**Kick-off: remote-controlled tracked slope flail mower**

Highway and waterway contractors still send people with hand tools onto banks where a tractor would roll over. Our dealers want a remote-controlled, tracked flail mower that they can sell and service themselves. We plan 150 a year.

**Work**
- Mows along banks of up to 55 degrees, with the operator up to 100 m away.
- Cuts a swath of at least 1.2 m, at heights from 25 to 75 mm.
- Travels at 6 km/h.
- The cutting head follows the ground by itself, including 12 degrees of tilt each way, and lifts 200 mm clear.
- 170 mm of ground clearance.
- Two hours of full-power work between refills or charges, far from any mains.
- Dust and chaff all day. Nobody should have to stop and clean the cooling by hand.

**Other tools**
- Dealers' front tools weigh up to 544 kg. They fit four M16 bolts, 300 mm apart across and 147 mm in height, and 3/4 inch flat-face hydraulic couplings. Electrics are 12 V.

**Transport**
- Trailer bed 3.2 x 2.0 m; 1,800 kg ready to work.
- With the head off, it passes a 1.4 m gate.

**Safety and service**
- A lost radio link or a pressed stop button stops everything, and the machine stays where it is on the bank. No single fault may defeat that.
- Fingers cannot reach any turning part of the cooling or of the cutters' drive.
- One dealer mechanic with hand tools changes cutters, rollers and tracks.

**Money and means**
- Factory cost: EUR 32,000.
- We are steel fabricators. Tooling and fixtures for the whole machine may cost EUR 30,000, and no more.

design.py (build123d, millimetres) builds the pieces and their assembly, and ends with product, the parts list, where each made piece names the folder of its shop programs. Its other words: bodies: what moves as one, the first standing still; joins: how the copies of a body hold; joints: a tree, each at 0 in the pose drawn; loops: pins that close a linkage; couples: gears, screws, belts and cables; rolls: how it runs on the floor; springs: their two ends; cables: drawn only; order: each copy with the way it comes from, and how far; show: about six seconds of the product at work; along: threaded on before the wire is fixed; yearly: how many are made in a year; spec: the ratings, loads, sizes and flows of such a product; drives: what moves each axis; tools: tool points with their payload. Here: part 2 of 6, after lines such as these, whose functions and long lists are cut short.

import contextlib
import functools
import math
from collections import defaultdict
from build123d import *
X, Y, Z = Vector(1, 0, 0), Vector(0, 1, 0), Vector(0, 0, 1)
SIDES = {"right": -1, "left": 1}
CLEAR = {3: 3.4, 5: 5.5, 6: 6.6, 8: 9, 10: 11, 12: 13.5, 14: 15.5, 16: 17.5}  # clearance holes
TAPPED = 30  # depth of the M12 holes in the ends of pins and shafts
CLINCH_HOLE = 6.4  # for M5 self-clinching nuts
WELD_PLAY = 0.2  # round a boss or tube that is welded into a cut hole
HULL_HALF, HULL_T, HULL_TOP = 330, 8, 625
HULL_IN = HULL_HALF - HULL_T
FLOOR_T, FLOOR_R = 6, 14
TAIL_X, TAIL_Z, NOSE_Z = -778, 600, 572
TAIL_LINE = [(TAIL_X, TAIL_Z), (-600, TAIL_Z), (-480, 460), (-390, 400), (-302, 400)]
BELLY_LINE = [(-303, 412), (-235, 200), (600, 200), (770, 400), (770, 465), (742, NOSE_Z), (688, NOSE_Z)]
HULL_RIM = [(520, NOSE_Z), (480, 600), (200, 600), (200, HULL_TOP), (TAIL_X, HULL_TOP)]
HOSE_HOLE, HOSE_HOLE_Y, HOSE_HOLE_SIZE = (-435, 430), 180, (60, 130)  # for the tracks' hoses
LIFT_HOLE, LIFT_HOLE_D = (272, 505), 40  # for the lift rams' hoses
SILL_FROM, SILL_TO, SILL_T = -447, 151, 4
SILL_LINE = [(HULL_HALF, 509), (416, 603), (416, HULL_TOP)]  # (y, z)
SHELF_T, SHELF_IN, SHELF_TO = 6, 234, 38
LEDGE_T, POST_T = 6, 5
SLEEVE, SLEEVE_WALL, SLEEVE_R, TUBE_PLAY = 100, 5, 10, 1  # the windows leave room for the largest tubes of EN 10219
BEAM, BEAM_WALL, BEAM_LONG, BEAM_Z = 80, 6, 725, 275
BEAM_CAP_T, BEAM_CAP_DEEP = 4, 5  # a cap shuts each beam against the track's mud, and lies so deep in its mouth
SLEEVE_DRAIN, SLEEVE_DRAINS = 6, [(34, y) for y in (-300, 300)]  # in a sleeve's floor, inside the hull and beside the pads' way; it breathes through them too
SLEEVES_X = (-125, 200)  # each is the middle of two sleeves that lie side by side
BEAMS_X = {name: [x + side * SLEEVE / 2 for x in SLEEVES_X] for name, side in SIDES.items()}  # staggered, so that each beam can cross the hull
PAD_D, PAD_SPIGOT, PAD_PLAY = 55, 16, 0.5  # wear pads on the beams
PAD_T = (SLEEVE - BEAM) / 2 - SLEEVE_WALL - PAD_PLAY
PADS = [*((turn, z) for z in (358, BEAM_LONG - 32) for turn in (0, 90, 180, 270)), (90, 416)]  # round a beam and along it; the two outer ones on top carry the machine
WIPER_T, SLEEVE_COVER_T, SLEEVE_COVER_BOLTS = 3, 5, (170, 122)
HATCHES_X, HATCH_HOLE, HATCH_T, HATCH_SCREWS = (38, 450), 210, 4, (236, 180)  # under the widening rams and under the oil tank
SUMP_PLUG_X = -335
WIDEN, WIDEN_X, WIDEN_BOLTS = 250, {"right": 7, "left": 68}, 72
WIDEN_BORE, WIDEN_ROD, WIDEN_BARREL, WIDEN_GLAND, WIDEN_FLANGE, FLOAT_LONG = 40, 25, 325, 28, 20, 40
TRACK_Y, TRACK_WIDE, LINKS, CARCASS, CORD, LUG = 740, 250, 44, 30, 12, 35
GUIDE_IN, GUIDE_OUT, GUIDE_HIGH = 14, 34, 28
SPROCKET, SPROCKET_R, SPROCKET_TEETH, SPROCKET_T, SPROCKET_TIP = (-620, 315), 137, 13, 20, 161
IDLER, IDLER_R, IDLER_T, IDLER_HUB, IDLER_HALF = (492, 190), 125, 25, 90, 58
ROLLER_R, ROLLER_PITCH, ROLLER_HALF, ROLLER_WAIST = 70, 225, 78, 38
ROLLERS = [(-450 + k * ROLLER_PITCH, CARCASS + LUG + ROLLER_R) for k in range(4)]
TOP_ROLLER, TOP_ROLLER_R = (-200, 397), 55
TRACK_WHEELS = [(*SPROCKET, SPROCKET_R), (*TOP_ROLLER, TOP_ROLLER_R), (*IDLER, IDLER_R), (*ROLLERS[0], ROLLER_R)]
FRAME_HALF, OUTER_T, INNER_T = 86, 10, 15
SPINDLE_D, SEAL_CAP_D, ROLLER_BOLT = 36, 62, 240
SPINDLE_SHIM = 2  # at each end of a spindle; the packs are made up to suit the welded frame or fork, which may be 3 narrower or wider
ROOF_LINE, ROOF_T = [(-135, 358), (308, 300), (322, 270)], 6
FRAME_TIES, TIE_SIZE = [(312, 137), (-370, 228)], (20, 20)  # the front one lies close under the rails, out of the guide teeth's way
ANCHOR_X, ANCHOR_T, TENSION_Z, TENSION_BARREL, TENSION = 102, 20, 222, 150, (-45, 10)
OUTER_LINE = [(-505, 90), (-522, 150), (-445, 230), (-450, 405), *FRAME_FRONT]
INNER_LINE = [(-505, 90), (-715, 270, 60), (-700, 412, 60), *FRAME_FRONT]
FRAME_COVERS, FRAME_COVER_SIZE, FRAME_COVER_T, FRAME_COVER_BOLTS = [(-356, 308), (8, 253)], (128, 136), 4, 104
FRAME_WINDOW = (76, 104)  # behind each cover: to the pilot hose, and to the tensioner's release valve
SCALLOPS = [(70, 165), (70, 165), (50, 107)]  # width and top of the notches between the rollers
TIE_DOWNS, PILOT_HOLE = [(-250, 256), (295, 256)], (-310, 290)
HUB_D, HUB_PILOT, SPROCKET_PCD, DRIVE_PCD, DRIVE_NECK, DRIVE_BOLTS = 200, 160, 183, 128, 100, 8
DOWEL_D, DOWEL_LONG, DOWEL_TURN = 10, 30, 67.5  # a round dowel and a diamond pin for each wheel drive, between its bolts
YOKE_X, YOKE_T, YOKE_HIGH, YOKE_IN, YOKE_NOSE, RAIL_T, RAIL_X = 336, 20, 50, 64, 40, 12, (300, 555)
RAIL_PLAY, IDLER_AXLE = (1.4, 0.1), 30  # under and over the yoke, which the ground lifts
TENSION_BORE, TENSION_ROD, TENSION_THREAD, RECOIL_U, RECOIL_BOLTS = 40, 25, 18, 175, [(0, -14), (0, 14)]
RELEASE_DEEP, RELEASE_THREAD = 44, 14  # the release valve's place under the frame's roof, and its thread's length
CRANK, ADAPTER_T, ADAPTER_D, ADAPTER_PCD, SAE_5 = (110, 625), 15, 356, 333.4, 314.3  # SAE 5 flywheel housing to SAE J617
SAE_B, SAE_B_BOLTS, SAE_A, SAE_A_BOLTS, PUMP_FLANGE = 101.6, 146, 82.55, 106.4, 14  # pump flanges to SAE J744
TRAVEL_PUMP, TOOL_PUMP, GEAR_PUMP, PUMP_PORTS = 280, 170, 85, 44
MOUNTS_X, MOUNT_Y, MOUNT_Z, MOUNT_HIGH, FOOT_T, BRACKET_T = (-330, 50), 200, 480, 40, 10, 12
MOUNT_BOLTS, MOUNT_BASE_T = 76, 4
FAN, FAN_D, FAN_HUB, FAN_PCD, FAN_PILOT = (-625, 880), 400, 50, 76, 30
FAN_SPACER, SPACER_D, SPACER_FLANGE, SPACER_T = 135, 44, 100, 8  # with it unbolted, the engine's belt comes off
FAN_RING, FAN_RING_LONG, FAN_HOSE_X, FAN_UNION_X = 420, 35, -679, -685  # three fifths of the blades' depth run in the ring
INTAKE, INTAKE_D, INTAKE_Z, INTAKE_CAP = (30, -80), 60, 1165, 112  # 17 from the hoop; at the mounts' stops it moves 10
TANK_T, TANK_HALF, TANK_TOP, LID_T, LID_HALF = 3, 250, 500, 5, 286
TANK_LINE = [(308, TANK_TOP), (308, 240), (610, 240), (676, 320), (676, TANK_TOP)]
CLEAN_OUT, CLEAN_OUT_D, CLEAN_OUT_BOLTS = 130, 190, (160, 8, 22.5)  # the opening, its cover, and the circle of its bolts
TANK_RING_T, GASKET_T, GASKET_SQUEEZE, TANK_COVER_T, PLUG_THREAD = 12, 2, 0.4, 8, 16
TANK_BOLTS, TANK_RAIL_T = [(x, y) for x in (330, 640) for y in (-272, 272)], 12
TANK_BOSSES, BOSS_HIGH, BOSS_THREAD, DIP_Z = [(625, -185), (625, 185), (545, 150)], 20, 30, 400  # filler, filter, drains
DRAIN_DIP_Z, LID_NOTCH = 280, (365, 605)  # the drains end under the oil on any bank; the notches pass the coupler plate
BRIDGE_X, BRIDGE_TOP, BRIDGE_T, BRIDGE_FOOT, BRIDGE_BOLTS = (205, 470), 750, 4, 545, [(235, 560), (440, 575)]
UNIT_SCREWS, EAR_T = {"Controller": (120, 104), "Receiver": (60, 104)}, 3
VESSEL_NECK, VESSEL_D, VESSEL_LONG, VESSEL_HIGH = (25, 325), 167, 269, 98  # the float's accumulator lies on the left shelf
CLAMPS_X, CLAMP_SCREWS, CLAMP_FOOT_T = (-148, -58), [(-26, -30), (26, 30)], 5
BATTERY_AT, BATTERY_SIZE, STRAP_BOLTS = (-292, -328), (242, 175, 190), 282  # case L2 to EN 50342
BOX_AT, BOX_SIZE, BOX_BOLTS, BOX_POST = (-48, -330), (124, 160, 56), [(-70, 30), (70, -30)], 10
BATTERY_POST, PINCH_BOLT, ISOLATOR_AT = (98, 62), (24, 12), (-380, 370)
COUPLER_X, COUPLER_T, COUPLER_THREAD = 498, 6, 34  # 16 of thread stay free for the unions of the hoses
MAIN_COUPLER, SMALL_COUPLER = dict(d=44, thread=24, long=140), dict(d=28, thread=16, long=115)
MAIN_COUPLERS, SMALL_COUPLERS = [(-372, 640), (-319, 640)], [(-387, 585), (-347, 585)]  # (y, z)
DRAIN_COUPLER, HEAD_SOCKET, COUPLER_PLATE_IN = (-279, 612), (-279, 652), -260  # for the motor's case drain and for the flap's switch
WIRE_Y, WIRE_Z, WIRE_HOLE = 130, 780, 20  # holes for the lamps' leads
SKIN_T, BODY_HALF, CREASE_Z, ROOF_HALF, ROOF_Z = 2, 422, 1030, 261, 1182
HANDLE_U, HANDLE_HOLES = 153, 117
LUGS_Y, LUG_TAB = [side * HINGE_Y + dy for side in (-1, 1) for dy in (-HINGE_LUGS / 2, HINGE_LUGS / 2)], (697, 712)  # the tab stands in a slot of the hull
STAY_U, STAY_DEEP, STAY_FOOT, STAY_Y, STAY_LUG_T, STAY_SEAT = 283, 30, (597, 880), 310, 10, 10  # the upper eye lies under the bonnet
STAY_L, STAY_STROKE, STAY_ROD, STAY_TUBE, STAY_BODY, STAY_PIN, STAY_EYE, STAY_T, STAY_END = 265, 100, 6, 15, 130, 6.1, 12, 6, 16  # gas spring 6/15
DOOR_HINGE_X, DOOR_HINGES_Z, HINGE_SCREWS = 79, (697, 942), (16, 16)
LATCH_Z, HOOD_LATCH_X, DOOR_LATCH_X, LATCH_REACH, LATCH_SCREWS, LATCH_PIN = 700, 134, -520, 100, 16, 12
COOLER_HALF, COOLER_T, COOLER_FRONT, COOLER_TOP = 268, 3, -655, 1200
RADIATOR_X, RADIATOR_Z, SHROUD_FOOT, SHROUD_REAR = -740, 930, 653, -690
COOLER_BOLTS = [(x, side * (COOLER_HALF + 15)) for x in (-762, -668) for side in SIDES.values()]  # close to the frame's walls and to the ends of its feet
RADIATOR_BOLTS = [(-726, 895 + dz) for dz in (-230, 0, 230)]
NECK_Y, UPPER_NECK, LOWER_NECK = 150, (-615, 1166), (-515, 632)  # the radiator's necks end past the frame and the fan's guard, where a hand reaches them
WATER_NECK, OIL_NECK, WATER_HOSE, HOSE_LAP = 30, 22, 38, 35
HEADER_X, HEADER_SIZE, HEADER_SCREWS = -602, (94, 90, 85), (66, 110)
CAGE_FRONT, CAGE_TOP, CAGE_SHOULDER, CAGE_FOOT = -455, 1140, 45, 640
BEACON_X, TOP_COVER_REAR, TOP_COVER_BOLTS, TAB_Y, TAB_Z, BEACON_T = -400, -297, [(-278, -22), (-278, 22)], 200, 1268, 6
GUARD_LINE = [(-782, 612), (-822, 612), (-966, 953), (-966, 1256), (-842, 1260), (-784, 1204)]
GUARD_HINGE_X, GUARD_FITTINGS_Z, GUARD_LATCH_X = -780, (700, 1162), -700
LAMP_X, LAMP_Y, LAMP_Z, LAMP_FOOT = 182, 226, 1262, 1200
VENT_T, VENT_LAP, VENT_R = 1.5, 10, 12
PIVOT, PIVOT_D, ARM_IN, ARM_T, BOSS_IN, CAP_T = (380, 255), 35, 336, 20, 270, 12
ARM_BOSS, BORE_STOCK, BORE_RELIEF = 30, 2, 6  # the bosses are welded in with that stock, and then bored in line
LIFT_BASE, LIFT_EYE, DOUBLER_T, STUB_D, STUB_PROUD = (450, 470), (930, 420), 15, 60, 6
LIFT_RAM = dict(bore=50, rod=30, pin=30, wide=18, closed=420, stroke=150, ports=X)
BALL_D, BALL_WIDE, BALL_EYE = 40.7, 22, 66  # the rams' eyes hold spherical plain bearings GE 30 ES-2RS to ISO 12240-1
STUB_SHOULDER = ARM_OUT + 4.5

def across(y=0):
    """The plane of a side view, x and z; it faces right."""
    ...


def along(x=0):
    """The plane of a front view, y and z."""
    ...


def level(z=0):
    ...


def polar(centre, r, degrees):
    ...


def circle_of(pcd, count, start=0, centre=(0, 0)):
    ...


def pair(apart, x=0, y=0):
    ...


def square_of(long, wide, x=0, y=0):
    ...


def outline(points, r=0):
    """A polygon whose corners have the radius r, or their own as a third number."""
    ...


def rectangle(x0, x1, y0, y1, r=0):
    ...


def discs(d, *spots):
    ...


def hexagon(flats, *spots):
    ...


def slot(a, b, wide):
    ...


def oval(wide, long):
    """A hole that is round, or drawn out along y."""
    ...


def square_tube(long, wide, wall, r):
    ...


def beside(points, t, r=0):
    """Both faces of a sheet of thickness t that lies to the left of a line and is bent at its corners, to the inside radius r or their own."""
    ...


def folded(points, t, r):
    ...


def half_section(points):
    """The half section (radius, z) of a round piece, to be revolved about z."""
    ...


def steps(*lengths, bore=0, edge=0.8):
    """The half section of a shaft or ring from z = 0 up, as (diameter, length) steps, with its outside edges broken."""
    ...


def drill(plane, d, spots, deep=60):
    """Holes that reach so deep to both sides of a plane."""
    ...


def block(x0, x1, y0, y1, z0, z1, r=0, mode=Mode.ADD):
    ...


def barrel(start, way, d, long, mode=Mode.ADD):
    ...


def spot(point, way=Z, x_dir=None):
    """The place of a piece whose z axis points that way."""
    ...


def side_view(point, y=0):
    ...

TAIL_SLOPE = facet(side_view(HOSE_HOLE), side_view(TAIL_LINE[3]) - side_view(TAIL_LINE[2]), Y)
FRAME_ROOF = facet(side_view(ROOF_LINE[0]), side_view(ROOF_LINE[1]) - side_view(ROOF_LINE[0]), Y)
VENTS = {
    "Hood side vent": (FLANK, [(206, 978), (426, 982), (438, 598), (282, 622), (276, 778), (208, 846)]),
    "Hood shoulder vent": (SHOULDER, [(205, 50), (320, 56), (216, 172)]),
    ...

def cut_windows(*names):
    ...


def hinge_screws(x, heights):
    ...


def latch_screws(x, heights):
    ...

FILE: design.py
def make_beacon_bracket():
    line = [(CAGE_FRONT - 90, CAGE_TOP), (CAGE_FRONT - 45, CAGE_TOP), (CAGE_FRONT - 15, ROOF_Z - BEACON_T), (TOP_COVER_REAR + 35, ROOF_Z - BEACON_T)]
    with BuildPart() as bracket:
        extrude(across() * folded(line, BEACON_T, 9), 40, both=True)
        drill(level(ROOF_Z), CLEAR[10], [(BEACON_X, 0)], 8)
        drill(level(ROOF_Z), 6, TOP_COVER_BOLTS, 8)
    return bracket.part


def make_guard_wrap():
    with BuildPart() as wrap:
        extrude(across() * folded(GUARD_LINE, SKIN_T, 3), COOLER_HALF - SKIN_T, both=True)
        cut_windows("Guard brow vent", "Guard back vent", "Guard lower vent")
    return wrap.part


def guard_side():
    return across() * (outline(beside(GUARD_LINE, SKIN_T, 3)[1]) - outline(VENTS["Guard side vent"][1], VENT_R))


def make_right_guard_side():
    with BuildPart() as side:
        extrude(guard_side(), SKIN_T / 2, both=True)
        drill(across(), CLINCH_HOLE, latch_screws(GUARD_LATCH_X - LATCH_REACH, GUARD_FITTINGS_Z))
    return side.part


def make_left_guard_side():
    with BuildPart() as side:
        extrude(guard_side(), SKIN_T / 2, both=True)
        drill(across(), CLINCH_HOLE, hinge_screws(GUARD_HINGE_X - HINGE_SCREWS[0], GUARD_FITTINGS_Z))
    return side.part


# Bought fittings of the covers; z = 0 is the face that they are screwed to


def make_fixed_hinge_leaf():
    with BuildPart() as leaf:
        block(6, 30, -26, 26, 0, 3)
        for y in (-26, 13):
            block(0, 8, y, y + 13, 0, 3)
            barrel((0, y, 5), Y, 10, 13)
        barrel((0, -26, 5), Y, 5, 52)
        drill(level(), CLEAR[5], hinge_screws(HINGE_SCREWS[0] + 3, [0]))
    return leaf.part


def make_moving_hinge_leaf():
    with BuildPart() as leaf:
        block(-26, -6, -26, 26, 0, 3)
        block(-8, 0, -12.8, 12.8, 0, 3)
        barrel((0, -12.8, 5), Y, 10, 25.6)
        drill(across(), 5.2, [(0, 5)])
        drill(level(), CLEAR[5], hinge_screws(-HINGE_SCREWS[0], [0]))
    return leaf.part


def make_latch_base():
    with BuildPart() as base:
        block(-8, 8, -23, 23, 0, 3, 3)
        for y in (-9, 7):
            extrude(across(y) * outline([(-6, 3), (6, 3), (6, 18, 5), (-6, 18, 5)]), -2)
        barrel((0, -9, LATCH_PIN), Y, 5, 18)
        drill(level(), CLEAR[5], latch_screws(0, [0]), 4)
    return base.part


def make_latch_strap():
    with BuildPart() as strap:
        barrel((0, -6.5, LATCH_PIN), Y, 15, 13)
        barrel((0, 0, LATCH_PIN), X, 10, LATCH_REACH + 26)
        barrel((LATCH_REACH + 7.7, 0, LATCH_PIN), X, 18, 9)  # the collar is drawn into its keeper
        barrel((LATCH_REACH + 28, -28, LATCH_PIN), Y, 14, 56)
        drill(across(), 5.2, [(0, LATCH_PIN)])
    return strap.part


def make_latch_keeper():
    with BuildPart() as keeper:
        block(-8, 8, -23, 23, 0, 3, 3)
        block(5, 8, -11, 11, 3, 20)
        block(4, 9, -5.5, 5.5, 6, 21, mode=Mode.SUBTRACT)
        drill(level(), CLEAR[5], latch_screws(0, [0]), 4)
    return keeper.part


def make_hood_handle():
    with BuildPart() as handle:
        reach = HANDLE_HOLES / 2 + 9
        extrude(across() * (outline([(-reach, 0), (reach, 0), (reach, 40, 16), (-reach, 40, 16)]) - outline([(18 - reach, 0), (reach - 18, 0), (reach - 18, 28, 8), (18 - reach, 28, 8)])), 10, both=True)
        drill(level(), 6, pair(HANDLE_HOLES), 17)
    return handle.part


def make_lamp_housing():
    """About the middle of its foot; it shines toward +x."""
    high = LAMP_Z - LAMP_FOOT
    with BuildPart() as lamp:
        for x, wide, tall in ((-22, 48, 28), (4, 70, 44), (25, 70, 44)):
            with BuildSketch(along(x)):
                with Locations((0, high)):
                    Ellipse(wide, tall)
        loft(ruled=True)
        barrel((0, 0, 0), Z, 22, 26)
        with BuildSketch(along(25)):
            with Locations((0, high)):
                Ellipse(63, 38)
        extrude(amount=-4, mode=Mode.SUBTRACT)
        drill(level(), 8, [(0, 0)], 19)
    return lamp.part


def make_lamp_lens():
    high = LAMP_Z - LAMP_FOOT
    with BuildPart() as lens:
        with BuildSketch(along(21)):
            with Locations((0, high)):
                Ellipse(62.8, 37.8)
        extrude(amount=5)
        drill(along(26), 20, [(0, high), *((42 * math.cos(k * math.pi / 4), high + 23.5 * math.sin(k * math.pi / 4)) for k in range(8))], 1.5)
    return lens.part


def make_beacon_base():
    with BuildPart() as base:
        revolve(half_section([(5, 0), (28, 0), (30, 24), (72, 34), (72, 46), (64, 62), (59, 62), (58.6, 70), (0, 70), (0, 22), (5, 22)]))
    return base.part


def make_beacon_lens():
    with BuildPart() as lens:
        revolve(half_section([(59, 62), (63, 62), (61, 118, 8), (0, 118), (0, 114), (57, 114)]))
    return lens.part


def make_intake_cap():
    with BuildPart() as cap:
        r = INTAKE_D / 2
        revolve(half_section([(r - 3, -10), (r, -10), (r, 130), (r + 5, 132), (r + 5, 165), (INTAKE_CAP / 2, 165), (INTAKE_CAP / 2, 192, 8), (24, 202, 60), (0, 202), (0, 190), (r - 3, 186)]))
        extrude(level(165) * (discs(INTAKE_CAP - 8) - discs(76)), 14, mode=Mode.SUBTRACT)  # air enters under the rim
        for turn in (0, 60, 120):
            extrude(level(167) * (Rot(0, 0, turn) * rectangle(-45, 45, -13, 13)), 12, mode=Mode.SUBTRACT)
    return cap.part


def make_aerial():
    with BuildPart() as aerial:
        revolve(half_section([(0, -11), (3, -11), (3, 0), (12, 0), (12, 14), (7, 22), (4.5, 105), (0, 105)]))
    return aerial.part


def make_stop_button():
    with BuildPart() as button:
        revolve(half_section([(0, -48), (11, -48), (11, 0), (15, 0), (15, 12), (9, 12), (9, 18), (20, 18), (20, 32, 6), (0, 34)]))
    return button.part


def make_key_switch():
    with BuildPart() as switch:
        revolve(half_section([(0, -48), (11, -48), (11, 0), (15, 0), (14, 12), (0, 12)]))
        block(-1.5, 1.5, -10, 10, 12, 34)
    return switch.part


def make_grommet(wide, long, wall):
    """For a hole of that size; its wide lip lies on z = 0."""
    with BuildPart() as grommet:
        for grow, z, high in ((6, 0, 2.5), (0, -wall, wall), (1.2, -wall - 2, 2)):
            extrude(level(z) * (oval(wide + grow, long + grow) - oval(wide - 6, long - 6)), high)
    return grommet.part


def stay_eye(x, way):
    with BuildPart() as eye:  # a flat eye at x, its neck pointing along way
        Cylinder(STAY_EYE / 2, STAY_T)
        with Locations((way * (STAY_END - 3) / 2, 0, 0)):
            Box(STAY_END - 3, 0.8 * STAY_EYE, STAY_T)
        with Locations(Location((way * (STAY_END - 1.5), 0, 0), (0, 90, 0))):
            Cylinder(0.45 * STAY_EYE, 3)
        Cylinder(STAY_PIN / 2, STAY_T, mode=Mode.SUBTRACT)
    return eye.part.moved(Location((x, 0, 0)))


def make_stay_tube():
    with BuildPart() as tube:
        with Locations(Location((STAY_END, 0, 0), (0, 90, 0))):
            Cylinder(STAY_TUBE / 2, STAY_BODY, align=(Align.CENTER, Align.CENTER, Align.MIN))
        fillet(tube.faces().sort_by(Axis.X)[0].edges(), 0.2 * STAY_TUBE)
        fillet(tube.faces().sort_by(Axis.X)[-1].edges(), 0.1 * STAY_TUBE)
        with Locations(Location((STAY_END + STAY_BODY - 0.6 * STAY_TUBE, 0, 0), (0, 90, 0))):
            Torus(STAY_TUBE / 2 + 0.6, 1.2, mode=Mode.SUBTRACT)  # the groove rolled in to hold the rod's guide
        with Locations(Location((STAY_END + STAY_BODY, 0, 0), (0, 90, 0))):
            Cylinder(STAY_ROD / 2 + 0.1, STAY_BODY - 6, align=(Align.CENTER, Align.CENTER, Align.MAX), mode=Mode.SUBTRACT)
        add(stay_eye(0, 1))
    return tube.part


def make_stay_rod():
    with BuildPart() as rod:
        with Locations(Location((STAY_L - STAY_END, 0, 0), (0, 90, 0))):
            Cylinder(STAY_ROD / 2, STAY_L - 2 * STAY_END - 8 - STAY_STROKE, align=(Align.CENTER, Align.CENTER, Align.MAX))
        add(stay_eye(STAY_L, -1))
    return rod.part


def make_shoulder_screw():
    with BuildPart() as screw:
        revolve(Pos(0, 0, -9.5) * steps((5, 7.1), (3.86, 2.4), (6, STAY_SEAT), (10, 4.5), edge=0))
        extrude(level(STAY_SEAT + 4.5) * hexagon(3), -2.4, mode=Mode.SUBTRACT)
    return screw.part


def make_panel_nut():
    with BuildPart() as nut:
        extrude(hexagon(27) - discs(22), 6)
    return nut.part


# Hull


def tube_window(x, wide, high, r):
    """The window for a square tube, which is welded in as it lies on the lower edge."""
    return rectangle(x - (wide + TUBE_PLAY) / 2, x + (wide + TUBE_PLAY) / 2, BEAM_Z - high / 2, BEAM_Z + high / 2 + TUBE_PLAY, r)


def make_hull_side():
    with BuildPart() as side:
        extrude(across() * outline([*TAIL_LINE[:-1], (-299, 400), *BELLY_LINE[1:-1], *HULL_RIM], 4), HULL_T / 2, both=True)
        for x in SLEEVES_X:
            extrude(across() * tube_window(x, 2 * SLEEVE + TUBE_PLAY, SLEEVE, SLEEVE_R), HULL_T, both=True, mode=Mode.SUBTRACT)
            drill(across(), 8, square_of(*SLEEVE_COVER_BOLTS, x, BEAM_Z))
        drill(across(), WIDEN_ROD + 7, [(x, BEAM_Z) for x in WIDEN_X.values()])
        drill(across(), CLEAR[12], [(x, BEAM_Z + dz) for x in WIDEN_X.values() for dz in (-WIDEN_BOLTS / 2, WIDEN_BOLTS / 2)])
        drill(across(), 60 + WELD_PLAY, [PIVOT])
        drill(across(), STUB_D + WELD_PLAY, [LIFT_BASE])
        drill(across(), LIFT_HOLE_D, [LIFT_HOLE])
        drill(across(), CLEAR[8], BRIDGE_BOLTS)
    return side.part


def make_ram_doubler():
    with BuildPart() as doubler:
        extrude(across() * rectangle(-80, 120, -65, 60, 30), DOUBLER_T / 2, both=True)
        drill(across(), STUB_D + WELD_PLAY, [(0, 0)])
    return doubler.part


def make_belly():
    with BuildPart() as belly:
        extrude(across() * folded(BELLY_LINE, FLOOR_T, FLOOR_R), HULL_IN, both=True)
        drill(level(BELLY_LINE[1][1]), 20, square_of(76, 480, 38), 10)  # drains
        for x in HATCHES_X:
            drill(level(BELLY_LINE[1][1]), HATCH_HOLE, [(x, 0)], 10)
            drill(level(BELLY_LINE[1][1]), 8, square_of(*HATCH_SCREWS[::-1], x), 10)
        for y in LUGS_Y:
            block(LUG_TAB[0] - WELD_PLAY / 2, LUG_TAB[1] + WELD_PLAY / 2, y - 4 - WELD_PLAY / 2, y + 4 + WELD_PLAY / 2, NOSE_Z - 8, NOSE_Z + 1, mode=Mode.SUBTRACT)
    return belly.part


def make_belly_hatch():
    with BuildPart() as hatch:
        extrude(outline(square_of(HATCH_HOLE + 24, HATCH_SCREWS[0] + 28), 14), HATCH_T)
        drill(level(), CLEAR[8], square_of(*HATCH_SCREWS[::-1]))
    return hatch.part


def make_tail_floor():
    with BuildPart() as floor:
        extrude(across() * folded(TAIL_LINE, FLOOR_T, FLOOR_R), HULL_IN, both=True)
        drill(level(TAIL_Z), CLEAR[8], COOLER_BOLTS, 10)
        drill(level(TAIL_LINE[-1][1]), 44, [(SUMP_PLUG_X, 0)], 10)  # under the engine's drain plug
        for side in SIDES.values():
            extrude(TAIL_SLOPE * (Pos(0, side * HOSE_HOLE_Y) * oval(*HOSE_HOLE_SIZE)), 2 * FLOOR_T, both=True, mode=Mode.SUBTRACT)
    return floor.part


def make_sleeve():
    """Of tube whose inner seam is scarfed."""
    with BuildPart() as sleeve:
        extrude(across() * square_tube(SLEEVE, SLEEVE, SLEEVE_WALL, SLEEVE_R), HULL_HALF, both=True)
        drill(level(-SLEEVE / 2), SLEEVE_DRAIN, SLEEVE_DRAINS, 2 * SLEEVE_WALL)
    return sleeve.part


def make_wear_pad():
    """Only the pads touch a sleeve. Each is faced to between 2 and 7, as its welded frame measures, which takes up the splay and bow of the beams."""
    with BuildPart() as pad:
        revolve(Pos(0, 0, -BEAM_WALL) * steps((PAD_SPIGOT + 0.08, BEAM_WALL), (PAD_D, PAD_T)))
    return pad.part


def sleeve_cover(play):
    """It shuts one sleeve of a pair, and has a window for the beam in the other."""
    long, high = SLEEVE_COVER_BOLTS
    return outline(square_of(long + 40, high + 22), 8) - outline(square_of(BEAM + play, BEAM + play, -SLEEVE / 2), 12 + play / 2) - discs(CLEAR[8], *square_of(long, high))


def make_beam_wiper():
    with BuildPart() as wiper:
        extrude(sleeve_cover(0), WIPER_T)
    return wiper.part


def make_sleeve_cover():
    with BuildPart() as cover:
        extrude(sleeve_cover(8), SLEEVE_COVER_T)
    return cover.part


def make_sill():
    with BuildPart() as sill:
        extrude(along() * folded(SILL_LINE[::-1], SILL_T, 6), (SILL_TO - SILL_FROM) / 2, both=True)
    return sill.part


def make_sill_end():
    with BuildPart() as end:
        outside = beside(SILL_LINE[::-1], SILL_T, 6)[1]
        extrude(along() * outline([*outside, (HULL_HALF, outside[-1][1]), (HULL_HALF, HULL_TOP)]), SILL_T / 2, both=True)
    return end.part


def shelf(side):
    return rectangle(SILL_FROM, SHELF_TO, *sorted((side * SHELF_IN, side * BODY_HALF)), 5)


def make_right_shelf():
    with BuildPart() as plate:
        extrude(shelf(-1), SHELF_T)
        drill(level(), 6, [(x, BATTERY_AT[1] - 40) for x, _ in pair(STRAP_BOLTS, BATTERY_AT[0])])
        drill(level(), 5, [(BOX_AT[0] + x, BOX_AT[1] + y) for x, y in BOX_BOLTS])
    return plate.part


def make_left_shelf():
    with BuildPart() as plate:
        extrude(shelf(1), SHELF_T)
        drill(level(), 6, pair(64, *ISOLATOR_AT))
        drill(level(), 6, [(x + dx, VESSEL_NECK[1] + dy) for x in CLAMPS_X for dx, dy in CLAMP_SCREWS])
    return plate.part


def make_hood_ledge():
    with BuildPart() as ledge:
        extrude(outline([(-12, 0), (320, 0), (320, 88), (308, 96), (-12, 96)]), LEDGE_T / 2, both=True)
    return ledge.part


def make_latch_post():
    with BuildPart() as post:
        extrude(along() * folded([(HULL_HALF, 610), (BODY_HALF + SKIN_T, 610), (BODY_HALF + SKIN_T, LATCH_Z + 28)], POST_T, 6), 18, both=True)
        drill(across(BODY_HALF), 5, latch_screws(0, [LATCH_Z]), 8)
    return post.part


def make_engine_bracket():
    with BuildPart() as bracket:
        extrude(along() * folded([(MOUNT_Y - 32, MOUNT_Z - BRACKET_T), (HULL_IN, MOUNT_Z - BRACKET_T), (HULL_IN, MOUNT_Z + 75)], BRACKET_T, 26), 55, both=True)
        drill(level(MOUNT_Z), 10, pair(MOUNT_BOLTS, 0, MOUNT_Y), 15)
    return bracket.part


def make_tank_rail():
    with BuildPart() as rail:
        extrude(rectangle(-28, 28, TANK_HALF + 8, HULL_IN, 2), -TANK_RAIL_T)
        drill(level(), 8, [(0, TANK_BOLTS[1][1])])
    return rail.part


def make_coupler_plate():
    with BuildPart() as plate:
        extrude(along(COUPLER_X) * outline([(-402, 545), (-HULL_HALF, 545, 0), (-HULL_HALF, 593, 0), (COUPLER_PLATE_IN, 593), (COUPLER_PLATE_IN, 670), (-402, 670)], 6), COUPLER_T)
        drill(along(COUPLER_X), MAIN_COUPLER["thread"] + 0.5, MAIN_COUPLERS)
        drill(along(COUPLER_X), SMALL_COUPLER["thread"] + 0.5, [*SMALL_COUPLERS, DRAIN_COUPLER, HEAD_SOCKET])
    return plate.part


def make_pivot_boss(stock=0):
    """The boring tool runs out in a relief, before the cap."""
    with BuildPart() as boss:
        revolve(steps((60, HULL_HALF - BOSS_IN), bore=PIVOT_D - stock))
        barrel((0, 0, 0), Z, PIVOT_D + 1, BORE_RELIEF, Mode.SUBTRACT)
    return boss.part


def make_boss_cap():
    with BuildPart() as cap:
        extrude(discs(48) - discs(12), CAP_T)
    return cap.part


def ram_stub(root):
    """A stub for a lift ram's eye, which passes through to y = root. A washer clamps the bearing's ball on its shoulder, so nothing turns on it."""
    shank, seat = STUB_SHOULDER - root + STUB_PROUD, BALL_WIDE - 0.5
    with BuildPart() as stub:
        revolve(Pos(0, 0, -shank) * steps((STUB_D, shank), (LIFT_RAM["pin"] - 0.02, seat)))
        drill(level(seat), 12, [(0, 0)], TAPPED)
    return stub.part


def make_hull_stub():
    """Welded all round, to the hull's side and to its doubler; the outer weld alone would bear the ram's 25 kN at 90 MPa."""
    return ram_stub(HULL_IN - DOUBLER_T)


# Tracks


@functools.cache
def track_runs():
    """For each wheel, clockwise from the sprocket: the angle at which the track leaves it, and its straight run and wrap on the next, along the cords."""
    leave = []
    for a, b in zip(TRACK_WHEELS, [*TRACK_WHEELS[1:], TRACK_WHEELS[0]]):
        far = math.dist(a[:2], b[:2])
        leave.append((math.degrees(math.atan2(b[1] - a[1], b[0] - a[0]) + math.acos((a[2] - b[2]) / far)), math.sqrt(far**2 - (a[2] - b[2]) ** 2)))
    nexts = zip(leave, [*leave[1:], leave[0]], [*TRACK_WHEELS[1:], TRACK_WHEELS[0]])
    return [(angle, run, math.radians((angle - after[0]) % 360) * (wheel[2] + CORD)) for (angle, run), after, wheel in nexts]


def on_track(links, high, y=0):
    """The point so many links along the track and so high over its inner face."""
    s = links % LINKS / LINKS * sum(run + wrap for _, run, wrap in track_runs())
    for k, (angle, run, wrap) in enumerate(track_runs()):
        wheel, after = TRACK_WHEELS[k], TRACK_WHEELS[(k + 1) % len(TRACK_WHEELS)]
        if s < run:
            return side_view(polar(polar(wheel, wheel[2] + high, angle), s, angle - 90), y)
        if s <= run + wrap:
            return side_view(polar(after, after[2] + high, angle - math.degrees((s - run) / (after[2] + CORD))), y)
        s -= run + wrap


def track_loop(high):
    runs = track_runs()
    with BuildSketch() as loop:
        with BuildLine():
            for k, (angle, _, wrap) in enumerate(runs):
                wheel, after = TRACK_WHEELS[k], TRACK_WHEELS[(k + 1) % len(runs)]
                arc = [polar(after, after[2] + high, angle - share * math.degrees(wrap / (after[2] + CORD))) for share in (0, 0.5, 1)]
                Line(polar(wheel, wheel[2] + high, angle), arc[0])
                ThreePointArc(*arc)
        make_face()
    return loop.sketch


def tooth(links, y, root, tip, low, high):
    """The section of a lug or tooth of the track; root and tip are half its lengths, in links."""
    return Wire.make_polygon([on_track(links + reach, at, y) for reach, at in ((-root, low), (root, low), (tip, high), (-tip, high))])


def make_track():
    lugs, windows = [], []
    for link in range(LINKS):
        for side in SIDES.values():
            start = link + 0.25 * side
            lugs.append(Solid.make_loft([tooth(start + sweep_on, side * y, 0.3, 0.13, CARCASS - 6, CARCASS + LUG) for sweep_on, y in ((0, TRACK_WIDE / 2), (0.55, GUIDE_IN + 2))], ruled=True))
            lugs.append(Solid.make_loft([tooth(link + 0.5, side * y, 0.2, 0.1, 4, -GUIDE_HIGH) for y in (GUIDE_IN, GUIDE_OUT)], ruled=True))
        windows.append(Solid.make_loft([tooth(link, y, 0.3, 0.24, -6, CARCASS + 4) for y in (1 - GUIDE_IN, GUIDE_IN - 1)], ruled=True))
    with BuildPart() as track:
        extrude(across() * (track_loop(CARCASS) - track_loop(0)), TRACK_WIDE / 2, both=True)
        add(windows, mode=Mode.SUBTRACT)  # the sprocket's teeth enter between the steel cores
        add(lugs)
    return track.part


def make_sprocket():
    pitch, teeth = 360 / SPROCKET_TEETH, []
    for k in range(SPROCKET_TEETH):
        for turn, r, radius in ((-7.4, SPROCKET_R, 6), (-2.4, SPROCKET_TIP, 4), (2.4, SPROCKET_TIP, 4), (7.4, SPROCKET_R, 6)):
            teeth.append((*polar((0, 0), r, k * pitch + turn), radius))
    with BuildPart() as sprocket:
        extrude(outline(teeth), SPROCKET_T / 2, both=True)
        drill(level(), HUB_PILOT + 0.8, [(0, 0)])
        drill(level(), CLEAR[10], circle_of(SPROCKET_PCD, DRIVE_BOLTS))
    return sprocket.part

def make_drive_hub():
    """The turning gear housing of a wheel drive; z points outward."""
    face = SPROCKET_T / 2
    with BuildPart() as hub:
        revolve(half_section([(0, -30), (HUB_PILOT / 2, -30), (HUB_PILOT / 2, face), (HUB_D / 2 + 2, face), (HUB_D / 2 + 2, 36), (HUB_D / 2, 40), (HUB_D / 2, 104, 6), (88, 104), (88, 110, 3), (42, 110), (36, 118, 3), (0, 118)]))
        extrude(level(110) * hexagon(17, *circle_of(136, 6)), 10)
        extrude(level(118) * hexagon(24), 10)  # oil plug
        drill(level(face), 10, circle_of(SPROCKET_PCD, DRIVE_BOLTS), 19)
    return hub.part


def make_drive_motor():
    """The fixed spindle of a wheel drive, with its brake and piston motor"""
    with BuildPart() as motor:
        revolve(Pos(0, 0, -FRAME_HALF - 115) * steps((DRIVE_NECK - 0.2, 115), (152, FRAME_HALF - 30.5), edge=2))
        for y in (-22, 22):  # ports
            barrel((0, y, -FRAME_HALF - 115), -Z, 26, 14)
        drill(level(-FRAME_HALF), 10, circle_of(DRIVE_PCD, DRIVE_BOLTS), 22)
        drill(level(-FRAME_HALF), DOWEL_D, circle_of(DRIVE_PCD, 2, 90 - DOWEL_TURN), DOWEL_LONG - INNER_T)
    return motor.part


def frame_holes():
    drill(across(), CLEAR[16] - 1, [*ROLLERS, TOP_ROLLER])


def make_outer_plate():
    with BuildPart() as plate:
        extrude(across() * outline(OUTER_LINE, 15), OUTER_T / 2, both=True)
        frame_holes()
        for (x, _), (wide, top) in zip(ROLLERS, SCALLOPS):  # mud falls out through them
            extrude(across() * slot((x + ROLLER_PITCH / 2, 0), (x + ROLLER_PITCH / 2, top - wide / 2), wide), OUTER_T, both=True, mode=Mode.SUBTRACT)
        for at in FRAME_COVERS:
            extrude(across() * outline(square_of(*FRAME_WINDOW, *at), 15), OUTER_T, both=True, mode=Mode.SUBTRACT)
            drill(across(), 8, pair(FRAME_COVER_BOLTS, *at))
        extrude(across() * rectangle(ANCHOR_X - 0.3, ANCHOR_X + ANCHOR_T + 0.3, TENSION_Z - 15.3, TENSION_Z + 15.3), OUTER_T, both=True, mode=Mode.SUBTRACT)
    return plate.part


def make_frame_cover():
    with BuildPart() as cover:
        extrude(outline(square_of(*FRAME_COVER_SIZE), 14), FRAME_COVER_T)
        drill(level(), CLEAR[8], pair(FRAME_COVER_BOLTS))
    return cover.part


def inner_plate(side):
    windows = [tube_window(x, BEAM, BEAM, 12) for x in BEAMS_X[side]]
    bores = [discs(DRIVE_NECK + WELD_PLAY, SPROCKET), discs(CLEAR[10], *circle_of(DRIVE_PCD, DRIVE_BOLTS, 0, SPROCKET)), discs(CLEAR[16], (WIDEN_X[side], BEAM_Z)), discs(WIRE_HOLE, PILOT_HOLE)]
    bores.append(discs(DOWEL_D, *circle_of(DRIVE_PCD, 2, 90 + SIDES[side] * DOWEL_TURN, SPROCKET)))
    return across() * (outline([*INNER_LINE[:5], (-148, 390), (430, 316), *INNER_LINE[7:]], 15) - windows - bores)


def make_right_inner_plate():
    with BuildPart() as plate:
        extrude(inner_plate("right"), INNER_T / 2, both=True)
        frame_holes()
    return plate.part


def make_left_inner_plate():
    with BuildPart() as plate:
        extrude(inner_plate("left"), INNER_T / 2, both=True)
        frame_holes()
    return plate.part


PAD_SEATS = [Rot(0, 0, turn) * spot((BEAM / 2, 0, z), X) for turn, z in PADS]


def make_beam():
    with BuildPart() as beam:
        extrude(square_tube(BEAM, BEAM, BEAM_WALL, 12), BEAM_LONG)
        for seat in PAD_SEATS:
            drill(Plane(seat), PAD_SPIGOT, [(0, 0)], 2 * BEAM_WALL)
    return beam.part


def make_beam_cap():
    """It stands on the floor of the beam's bore, and is welded tight all round."""
    wide = BEAM - 2 * BEAM_WALL - TUBE_PLAY
    with BuildPart() as cap:
        extrude(outline(square_of(wide, wide), 12 - BEAM_WALL), BEAM_CAP_T)
    return cap.part


def make_frame_roof():
    with BuildPart() as roof:
        extrude(across() * folded(ROOF_LINE, ROOF_T, 9), FRAME_HALF, both=True)
        drill(FRAME_ROOF, CLEAR[8], [(RECOIL_U + u, y) for u, y in RECOIL_BOLTS], 8)
    return roof.part


def make_frame_tie():
    with BuildPart() as tie:
        extrude(along() * outline(square_of(2 * FRAME_HALF, TIE_SIZE[1])), TIE_SIZE[0] / 2, both=True)
    return tie.part


def make_yoke_rail():
    with BuildPart() as rail:
        extrude(rectangle(*RAIL_X, -YOKE_T / 2, YOKE_T / 2), RAIL_T / 2, both=True)
    return rail.part


def make_ram_anchor():
    with BuildPart() as anchor:
        tab = FRAME_HALF + OUTER_T
        extrude(outline([(-FRAME_HALF, -45), (FRAME_HALF, -45), (FRAME_HALF, -15), (tab, -15), (tab, 15), (FRAME_HALF, 15), (FRAME_HALF, 35), (-FRAME_HALF, 35)]), ANCHOR_T / 2, both=True)
        drill(level(), CLEAR[12], [(0, 0)])
    return anchor.part


def make_yoke_arm():
    with BuildPart() as arm:
        extrude(across() * rectangle(YOKE_X - IDLER[0], YOKE_NOSE, -YOKE_HIGH / 2, YOKE_HIGH / 2, 3), YOKE_T / 2, both=True)
        drill(across(), IDLER_AXLE + 0.5, [(0.24, 0)])  # the track and the set screw both press the axle to the rear of this hole
        barrel((0, 0, 0), X, 8, YOKE_NOSE, Mode.SUBTRACT)
    return arm.part


def make_yoke_head():
    eye = TENSION_Z - IDLER[1]
    half = [(YOKE_IN, -YOKE_HIGH / 2), (YOKE_IN, YOKE_HIGH / 2), (25, eye + 24, 10)]
    with BuildPart() as head:
        extrude(along() * outline([*half, *((-p[0], *p[1:]) for p in half[::-1])]), YOKE_T)
        drill(along(), 20, [(0, eye)])
    return head.part


# Rollers and idlers are oil-filled units: a hardened shell runs on a hollow spindle, whose caps hold the face seals


def wheel_section(*rim):
    """The half section of a shell, whose rim is given from its upper face to its middle."""
    upper = [(SPINDLE_D / 2 + 0.1, rim[0][1]), *rim]
    return half_section([*upper, *((p[0], -p[1], *p[2:]) for p in upper[::-1])])


def roller_section(r):
    return wheel_section((r - 2, ROLLER_HALF), (r, ROLLER_HALF - 2), (r, ROLLER_WAIST), (r - GUIDE_HIGH - 2, ROLLER_WAIST))


def make_track_roller():
    with BuildPart() as roller:
        revolve(roller_section(ROLLER_R))
    return roller.part


def make_top_roller():
    with BuildPart() as roller:
        revolve(roller_section(TOP_ROLLER_R))
    return roller.part


def make_spindle(half, shell, bore):
    """With its shims, it fills the room between two plates that stand half to each side."""
    cap = half - SPINDLE_SHIM - shell - 0.3
    with BuildPart() as spindle:
        revolve(Pos(0, 0, SPINDLE_SHIM - half) * steps((SEAL_CAP_D, cap), (SPINDLE_D, 2 * shell + 0.6), (SEAL_CAP_D, cap), bore=bore))
    return spindle.part


def make_idler_wheel():
    with BuildPart() as wheel:
        revolve(wheel_section((IDLER_HUB / 2, IDLER_HALF, 2), (IDLER_HUB / 2, IDLER_T / 2, 8), (IDLER_R, IDLER_T / 2, 2)))
        drill(level(), 40, circle_of(160, 6))
    return wheel.part


def make_idler_axle():
    with BuildPart() as axle:
        revolve(Pos(0, 0, -YOKE_IN - YOKE_T) * steps((IDLER_AXLE, 2 * (YOKE_IN + YOKE_T))))
    return axle.part


def make_ring_saddle():
    with BuildPart() as saddle:
        extrude(along() * (outline([(-22, 0), (22, 0), (13, 27, 11), (-13, 27, 11)]) - discs(14.5, (0, 11))), 17, both=True)
    return saddle.part


def make_lashing_ring():
    with BuildPart() as ring:
        with BuildLine(level(11)) as path:
            FilletPolyline((0, 0), (30, 0), (30, -40), radius=11)
            ThreePointArc((30, -40), (0, -70), (-30, -40))
            FilletPolyline((-30, -40), (-30, 0), (0, 0), radius=11)
        sweep(along() * discs(14, (0, 11)), path.line)
    return ring.part


# Rams: a barrel and a rod, both drawn along z


def ram_tube(bore, rod, base, long, gland):
    """The half section of a barrel whose closed end begins at z = base."""
    r, end = bore / 2, base + long
    return half_section([(0, base), (r + 5, base), (r + 5, end - 2), (r + 3, end), (rod / 2 + 0.05, end), (rod / 2 + 0.05, end - gland), (r, end - gland), (r, base + 25), (0, base + 25)])


def make_widening_barrel():
    with BuildPart() as ram:
        revolve(ram_tube(WIDEN_BORE, WIDEN_ROD, -WIDEN_BARREL, WIDEN_BARREL, WIDEN_GLAND))
        extrude((rectangle(-28, 28, -50, 50, 10) - discs(WIDEN_BORE)), -WIDEN_FLANGE)
        drill(level(), 12, [(0, dy) for dy in (-WIDEN_BOLTS / 2, WIDEN_BOLTS / 2)], WIDEN_FLANGE)
        for z in (-60, 35 - WIDEN_BARREL):
            barrel((0, 22, z), Y, 20, 14)
    return ram.part


ROD_OUT = TRACK_Y - FRAME_HALF - INNER_T - FLOAT_LONG - HULL_IN


def make_floating_joint():
    """It spares the rod the play of the beams in their sleeves."""
    with BuildPart() as coupler:
        revolve(Pos(0, 0, -24) * steps((16, 24), (45, FLOAT_LONG - 10), (32, 10)))
        drill(level(FLOAT_LONG), 16, [(0, 0)], 24)
    return coupler.part


def make_widening_rod():
    with BuildPart() as rod:
        revolve(Pos(0, 0, 25 + WIDEN - WIDEN_BARREL) * steps((WIDEN_BORE - 0.1, WIDEN_BARREL - WIDEN_GLAND - WIDEN - 25), (WIDEN_ROD, WIDEN_GLAND + ROD_OUT)))
        drill(level(ROD_OUT), 16, [(0, 0)], 32)
    return rod.part


def make_tension_barrel():
    with BuildPart() as ram:
        revolve(ram_tube(TENSION_BORE, TENSION_ROD, 0, TENSION_BARREL, 50))
        drill(level(), 12, [(0, 0)], 20)
        barrel((0, TENSION_BORE / 2 + 3, 40), Y, 16, 12)
    return ram.part


TENSION_END = YOKE_X - ANCHOR_X - ANCHOR_T


def make_tension_rod():
    piston = 25 - TENSION[0]
    with BuildPart() as rod:
        revolve(Pos(0, 0, piston) * steps((TENSION_BORE - 0.1, 20), (TENSION_ROD, TENSION_END - piston - 20), (20, TENSION_THREAD)))
    return rod.part


def make_accumulator(d, long):
    """The shell of a diaphragm accumulator, from its neck to the cap of its gas valve."""
    with BuildPart() as shell:
        revolve(half_section([(0, 0), (15, 0), (15, 12), (d / 2, 12, 0.27 * d), (d / 2, long - 10, 0.36 * d), (8, long - 10), (8, long), (0, long)]))
    return shell.part


def make_recoil_unit():
    """It hangs under z = 0. Its block holds the check valve and the relief valve of a tensioner, and has a seat for the release valve on either side."""
    with BuildPart() as unit:
        block(-25, 25, -25, 25, -62, 0, 3)
        add(spot((-25, 0, -42), -X) * make_accumulator(74, 110))
        drill(level(), 8, RECOIL_BOLTS, 16)
        for side in SIDES.values():
            drill(across(side * 25), PLUG_THREAD, [(0, -RELEASE_DEEP)], RELEASE_THREAD + 3)
    return unit.part


def make_release_valve():
    """Opened with a key, it lets ram and accumulator drain past the check valve into the brake's line, which is open to the tank while the engine stands."""
    with BuildPart() as valve:
        revolve(Pos(0, 0, -RELEASE_THREAD) * steps((PLUG_THREAD, RELEASE_THREAD), (21, 3), (12, 24), edge=0.5))
        extrude(level(3) * hexagon(19), 10)
        extrude(level(27) * hexagon(6), -7, mode=Mode.SUBTRACT)
    return valve.part


def make_eye_barrel(bore, rod, pin, wide, closed, stroke, ports):
    """Its eye lies along y at the origin."""
    base, long = pin + 20, closed - 3 * pin - 38
    with BuildPart() as ram:
        revolve(ram_tube(bore, rod, base, long, long - 50 - stroke))
        extrude(across() * (discs(2 * pin) + rectangle(-0.7 * pin, 0.7 * pin, 0, base + 1) - discs(pin)), wide / 2, both=True)
        for z in (base + 35, base + long - 35):
            barrel(ports * (bore / 2 + 2) + Z * z, ports, 18, 13)
    return ram.part


def ball_seat(z):
    """Makes a lift ram's eye at z the seat of its bearing, with a grease nipple under it."""
    half = LIFT_RAM["wide"] / 2
    extrude(across() * discs(BALL_EYE, (0, z)), half, both=True)
    for side in SIDES.values():
        extrude(across(side * half) * discs(BALL_EYE + 10, (0, z)), half, dir=Y * side, mode=Mode.SUBTRACT)
    barrel((2 - BALL_EYE / 2, 0, z), -X, 7, 14)
    with Locations((0, 0, z)):
        Sphere(BALL_D / 2 + 0.05, rotation=(90, 0, 0), mode=Mode.SUBTRACT)


def make_eye_ball():
    with BuildPart() as ball:
        Sphere(BALL_D / 2)
        extrude(discs(BALL_EYE) - discs(LIFT_RAM["pin"]), BALL_WIDE / 2, both=True, mode=Mode.INTERSECT)
    return ball.part


def make_lift_barrel():
    """Its hose-burst valve takes both hoses, and a pipe feeds the rod's side; it lets the float's small flows pass both ways."""
    with BuildPart() as ram:
        add(make_eye_barrel(**LIFT_RAM))
        ball_seat(0)
        block(25, 52, -20, 20, 62, 118, 3)
        barrel((35, 0, 118), Z, 8, LIFT_RAM["closed"] - 2 * LIFT_RAM["pin"] - 171)
    return ram.part


def make_eye_rod(bore, rod, pin, wide, closed, **_):
    """Drawn with the ram closed."""
    piston = pin + 45
    with BuildPart() as ram:
        revolve(Pos(0, 0, piston) * steps((bore - 0.1, 25), (rod, closed - piston - 25 - 0.7 * pin)))
        extrude(across() * (discs(2 * pin, (0, closed)) - discs(pin, (0, closed))), wide / 2, both=True)
    return ram.part


def make_lift_rod():
    with BuildPart() as ram:
        add(make_eye_rod(**LIFT_RAM))
        ball_seat(LIFT_RAM["closed"])
    return ram.part


# Engine, pumps and tanks


FAN_SEAT = Plane(side_view(FAN) + X * (FAN_HUB / 2 + FAN_SPACER) - side_view(CRANK), Y, X)  # on the engine's water pump
WATER_INLET = Vector(-425, NECK_Y, LOWER_NECK[1])


def make_engine():
    """Three cylinders, about the middle of the flywheel housing's face."""
    foot = MOUNT_Z + MOUNT_HIGH - CRANK[1]
    with BuildPart() as engine:
        barrel((0, 0, 0), -X, ADAPTER_D, 100)
        block(-500, -100, -115, 115, -65, 235, 20)  # block
        block(-460, -120, -125, 125, -185, -65, 30)  # deep sump, for slopes
        block(-490, -110, -95, 95, 235, 320, 15)  # head
        block(-480, -120, -68, 68, 320, 375, 30)  # rocker cover
        barrel((-420, 0, 375), Z, 48, 20)  # oil filler
        extrude(along(-540) * outline([(-90, -100), (90, -100), (120, 170), (-170, 170), (-170, 60)], 40), 40)  # timing case
        barrel((-540, 0, 0), -X, 130, 35)  # crank pulley
        barrel(FAN_SEAT.origin, X, 110, 85)  # water pump
        barrel(WATER_INLET - side_view(CRANK), X, WATER_NECK, 60)  # its inlet, on an elbow
        barrel(WATER_INLET - side_view(CRANK) + Vector(60, 18, 0), -Y, 36, 60)
        barrel((SUMP_PLUG_X - CRANK[0], 0, -185), -Z, 24, 10)  # drain plug
        barrel((-560, 165, 190), X, 125, 150)  # alternator
        barrel((-270, 152, 30), X, 90, 175)  # starter
        block(-500, -320, -185, -110, 70, 190, 12)  # injection pump
        barrel((-230, -110, 20), -Y, 80, 100)  # oil filter
        barrel((-180, -160, 140), Z, 70, 110)  # fuel filter
        block(-470, -150, -150, -90, 245, 305, 20)  # inlet manifold
        block(-400, -140, 90, 140, 250, 300, 20)  # exhaust manifold
        barrel((-330, 160, 340), X, 115, 130)  # turbocharger
        barrel((-302, 160, 340), Vector(0, -65, 120).normalized(), 54, 165)  # its inlet
        barrel((-302, 95, 460), X, 45, 45)
        barrel((-470, 90, 300), Z, WATER_NECK, 115)  # thermostat
        for x in MOUNTS_X:
            block(x - CRANK[0] - 30, x - CRANK[0] + 30, -MOUNT_Y - 28, MOUNT_Y + 28, foot, foot + FOOT_T, 10)
        barrel((0, 0, 0), -X, 300, 55, Mode.SUBTRACT)
        barrel((0, 0, 0), -X, SAE_5 + 0.05, 6, Mode.SUBTRACT)
        drill(FAN_SEAT, 8, circle_of(FAN_PCD, 4, 45), 16)
        drill(FAN_SEAT, FAN_PILOT, [(0, 0)], 4)
        drill(level(foot), CLEAR[12], [(x - CRANK[0], y) for x in MOUNTS_X for y in (-MOUNT_Y, MOUNT_Y)], FOOT_T)
        drill(along(), 10, circle_of(ADAPTER_PCD, 8, 22.5), 22)
    return engine.part


def make_flywheel_coupling():
    with BuildPart() as coupling:
        revolve(steps((270, 25), (190, 14), (70, 12), bore=22.3))  # 13-tooth spline
    return coupling.part


def make_fan():
    """From its seat on the spacer. Oil through the union on its hub turns the blades over, through feather, and it blows the screens clear."""
    with BuildPart() as fan:
        extrude(discs(130), -FAN_HUB)
        for k in range(7):
            extrude(Pos(0, 0, -FAN_HUB / 2) * Rot(0, 0, k * 360 / 7) * (along(45) * (Rot(0, 0, 28) * rectangle(-42, 42, -2, 2))), FAN_D / 2 - 49)
        barrel((0, 0, 0), -Z, 20, FAN[0] + FAN_HUB / 2 - FAN_UNION_X + 5)
        drill(level(), FAN_PILOT, [(0, 0)], 4)
        drill(level(), 8, circle_of(FAN_PCD, 4, 45), 16)
    return fan.part


def make_fan_spacer():
    flange, pilot = (SPACER_FLANGE, SPACER_T), (FAN_PILOT - 0.05, 3)
    with BuildPart() as spacer:
        revolve(Pos(0, 0, -pilot[1]) * steps(pilot, flange, (SPACER_D, FAN_SPACER - 2 * SPACER_T), flange, pilot))
        drill(level(), CLEAR[8], circle_of(FAN_PCD, 4, 45), FAN_SPACER)
    return spacer.part


def make_air_cleaner():
    """About the middle of its can, which stands on a bracket over the flywheel housing."""
    with BuildPart() as cleaner:
        barrel((0, -165, 0), Y, 135, 290)
        barrel((0, 125, 0), Y, 145, 25)
        block(2, 42, -25, 25, CRANK[1] + ADAPTER_D / 2 - 1085, -60)
        barrel((INTAKE[0] - 10, INTAKE[1], 0), Z, INTAKE_D - 6, INTAKE_Z - 1085)
    return cleaner.part


def make_silencer():
    """From the turbocharger's outlet; its tailpipe blows up and out, away from the radiator's inlets."""
    with BuildPart() as silencer:
        barrel((0, 0, 0), X, 50, 40)
        barrel((40, -30, 0), Y, 56, 140)
        barrel((-260, 150, 0), X, 146, 360)  # the can in its heat shield
        with BuildLine() as tail:
            FilletPolyline((-260, 150, -25), (-395, 150, -25), (-395, 215, 105), radius=60)
        sweep(along(-260) * (discs(45, (150, -25)) - discs(41, (150, -25))), tail.line)
    return silencer.part


def make_engine_mount():
    """Its core is captive under a steel cap. On a bank of 55 degrees the engine shifts by 0.6, and its intake by 3."""
    with BuildPart() as mount:
        extrude(outline(square_of(MOUNT_BOLTS + 24, 56), 12) - discs(CLEAR[10], *pair(MOUNT_BOLTS)), MOUNT_BASE_T)
        revolve(steps((52, MOUNT_HIGH - 10), (30, 6), (52, 4)))
        drill(level(MOUNT_HIGH), 12, [(0, 0)], 18)
    return mount.part


def make_pump_adapter():
    """Its spigot and its bore are turned in one setting, and hold the pumps within 0.1 of the crank's axis. They overhang with 104 N m, which an SAE B flange bears."""
    with BuildPart() as adapter:
        revolve(half_section([(SAE_B / 2 + 0.025, 0), (140, 0), (140, -5), (SAE_5 / 2 - 0.5, -5), (SAE_5 / 2, -4.5), (SAE_5 / 2, 0), (ADAPTER_D / 2, 0), (ADAPTER_D / 2, ADAPTER_T), (SAE_B / 2 + 0.5, ADAPTER_T), (SAE_B / 2 + 0.025, ADAPTER_T - 0.5)]))
        drill(level(), 12, pair(SAE_B_BOLTS))
        drill(level(), CLEAR[10], circle_of(ADAPTER_PCD, 8, 22.5))
    return adapter.part


def pump_flange(bolts, wide):
    return outline([(-bolts / 2 - 16, -16), (0, -wide / 2 - 8, wide / 2), (bolts / 2 + 16, -16), (bolts / 2 + 16, 16), (0, wide / 2 + 8, wide / 2), (-bolts / 2 - 16, 16)], 10)


def piston_pump(long, *sides):
    """A swashplate pump along z from its flange; each section has a control valve on top, and its two ports on one side."""
    extrude(pump_flange(SAE_B_BOLTS, 120) - discs(CLEAR[12], *pair(SAE_B_BOLTS)), PUMP_FLANGE)
    barrel((0, 0, 0), -Z, SAE_B - 0.02, 9)
    barrel((0, 0, 0), Z, 104, long)
    for k, side in enumerate(sides):
        middle = 55 + (long - 75) * (k + 0.5) / len(sides)
        block(-72, 72, -78, 70, middle - 44, middle + 44, 20)
        barrel((-60, 84, middle), X, 36, 120)  # solenoids
        for z, _ in pair(PUMP_PORTS, middle):
            barrel((side * 64, -20, z), X * side, 30, 18)


def make_travel_pump():
    with BuildPart() as pump:
        piston_pump(TRAVEL_PUMP, -1, 1)
        barrel((0, 0, 0), -Z, 22.2, 48)
        extrude(level(TRAVEL_PUMP) * pump_flange(SAE_B_BOLTS, 120), -20)
        barrel((0, 0, TRAVEL_PUMP), -Z, SAE_B + 0.05, 10, Mode.SUBTRACT)
        drill(level(TRAVEL_PUMP), 12, pair(SAE_B_BOLTS), 20)
    return pump.part


def make_tool_pump():
    with BuildPart() as pump:
        piston_pump(TOOL_PUMP, -1)
        extrude(level(TOOL_PUMP) * pump_flange(SAE_A_BOLTS, 100), -20)
        barrel((0, 0, TOOL_PUMP), -Z, SAE_A, 7, Mode.SUBTRACT)
        drill(level(TOOL_PUMP), 10, pair(SAE_A_BOLTS), 20)
    return pump.part


def make_gear_pump():
    with BuildPart() as pump:
        extrude(pump_flange(SAE_A_BOLTS, 96) - discs(CLEAR[10], *pair(SAE_A_BOLTS)), PUMP_FLANGE)
        barrel((0, 0, 0), -Z, SAE_A - 0.1, 6)
        block(-38, 38, -55, 45, 0, GEAR_PUMP, 22)
    return pump.part


RADIATOR_PADS = [(x - RADIATOR_X, z - RADIATOR_Z) for x, z in RADIATOR_BOLTS]


def make_radiator():
    """Water and oil cores side by side. The water's hoses are clipped on their necks; the oil's are screwed on, with unions M22 x 1.5."""
    half = COOLER_HALF - COOLER_T
    with BuildPart() as radiator:
        block(-40, 40, 12 - half, half - 12, -270, 200)
        for z in (-315, 200):
            block(-48, 48, 12 - half, half - 12, z, z + 52, 10)
        for side in SIDES.values():
            for x, z in RADIATOR_PADS:
                block(x - 20, x + 20, *sorted((side * (half - 20), side * half)), z - 12, z + 12)
            block(10, 30, *sorted((side * (half - 20), side * (half - 3))), -270, 200)  # seals against the frame
        extrude([(along(40) * rectangle(y - 4, y + 4, -255, 190)).face() for y in range(-220, 230, 20)], 6, both=True, mode=Mode.SUBTRACT)
        block(-47, -40, 20 - half, half - 20, -262, 199)  # the chaff screen, in its frame
        block(-48, -45, 35 - half, half - 35, -247, 184, mode=Mode.SUBTRACT)
        for y, d in ((-NECK_Y, OIL_NECK), (NECK_Y, WATER_NECK)):
            for x, z in (UPPER_NECK, LOWER_NECK):
                barrel((48, y, z - RADIATOR_Z), X, d, x - RADIATOR_X - 48)
        barrel((48, 80, 243), X, 10, 20)  # vent
        for side in SIDES.values():
            drill(across(side * half), 8, RADIATOR_PADS, 19)
    return radiator.part


def make_header_tank():
    """The highest point of the water's circuit; its air takes the 0.25 L by which the water grows."""
    long, wide, high = HEADER_SIZE
    with BuildPart() as tank:
        extrude(outline(square_of(HEADER_SCREWS[0] + 18, HEADER_SCREWS[1] + 18), 8) - discs(CLEAR[5], *square_of(*HEADER_SCREWS)), EAR_T)
        extrude(outline(square_of(long, wide), 14), high)
        fillet(tank.faces().sort_by(Axis.Z)[-1].edges(), 8)
        revolve(Pos(0, 0, high) * steps((38, 8), (56, 14), edge=2))  # pressure cap
    return tank.part


def make_oil_tank():
    with BuildPart() as tank:
        extrude(across() * folded(TANK_LINE, TANK_T, 5), TANK_HALF - TANK_T, both=True)
        drill(level(TANK_LINE[1][1]), CLEAN_OUT, [(HATCHES_X[1], 0)], 5)
    return tank.part


def make_tank_ring():
    """The tank's floor shuts its tapped holes."""
    with BuildPart() as ring:
        extrude(discs(CLEAN_OUT_D) - discs(CLEAN_OUT - 10), TANK_RING_T)
        drill(level(), 8, circle_of(*CLEAN_OUT_BOLTS))
    return ring.part


def make_tank_gasket():
    with BuildPart() as gasket:
        extrude(discs(CLEAN_OUT_D - 2) - discs(CLEAN_OUT - 8), GASKET_T)
        drill(level(), CLEAR[8], circle_of(*CLEAN_OUT_BOLTS))
    return gasket.part


def make_tank_cover():
    with BuildPart() as cover:
        extrude(discs(CLEAN_OUT_D), TANK_COVER_T)
        drill(level(), CLEAR[8], circle_of(*CLEAN_OUT_BOLTS))
        drill(level(), PLUG_THREAD, [(0, 0)])
    return cover.part


def make_drain_plug():
    with BuildPart() as plug:
        revolve(Pos(0, 0, -12) * steps((PLUG_THREAD, 12), (21, 3), edge=0.5))
        extrude(level(3) * hexagon(17), 6)
    return plug.part


def make_oil_tank_end():
    with BuildPart() as end:
        extrude(across() * outline(beside(TANK_LINE, TANK_T, 5)[0]), TANK_T / 2, both=True)
    return end.part


def make_oil_tank_baffle():
    with BuildPart() as baffle:
        inside = beside(TANK_LINE, TANK_T, 5)[1]
        extrude(across() * outline([(inside[0][0], 440), *inside[1:-1], (inside[-1][0], 440)]), TANK_T / 2, both=True)
        extrude(across() * outline(square_of(CLEAN_OUT + 20, 180, HATCHES_X[1], TANK_LINE[1][1]), 40), TANK_T, both=True, mode=Mode.SUBTRACT)  # a hand reaches both halves
    return baffle.part


def make_oil_tank_lid():
    with BuildPart() as lid:
        extrude(rectangle(TANK_LINE[0][0] - 6, TANK_LINE[-1][0] + 6, -LID_HALF, LID_HALF, 8), LID_T)
        for side in SIDES.values():
            block(*LID_NOTCH, *sorted((side * (TANK_HALF + 6), side * HULL_HALF)), 0, LID_T, 8, Mode.SUBTRACT)
        drill(level(), CLEAR[8], TANK_BOLTS)
        drill(level(), 34, TANK_BOSSES)
    return lid.part


def make_tank_boss():
    with BuildPart() as boss:
        revolve(steps((55, BOSS_HIGH), bore=BOSS_THREAD))
    return boss.part


def make_filler_cap():
    with BuildPart() as cap:
        revolve(Pos(0, 0, -16) * steps((BOSS_THREAD, 16), (46, 8), (70, 26), edge=2))
    return cap.part


def make_oil_filter():
    with BuildPart() as can:
        dip = TANK_TOP + LID_T + BOSS_HIGH - DIP_Z
        revolve(Pos(0, 0, -dip) * steps((26, dip - 16), (BOSS_THREAD, 16), (46, 10), (84, 36), (76, 95), edge=1))
        barrel((0, 0, -dip), Z, 22, dip, Mode.SUBTRACT)
    return can.part
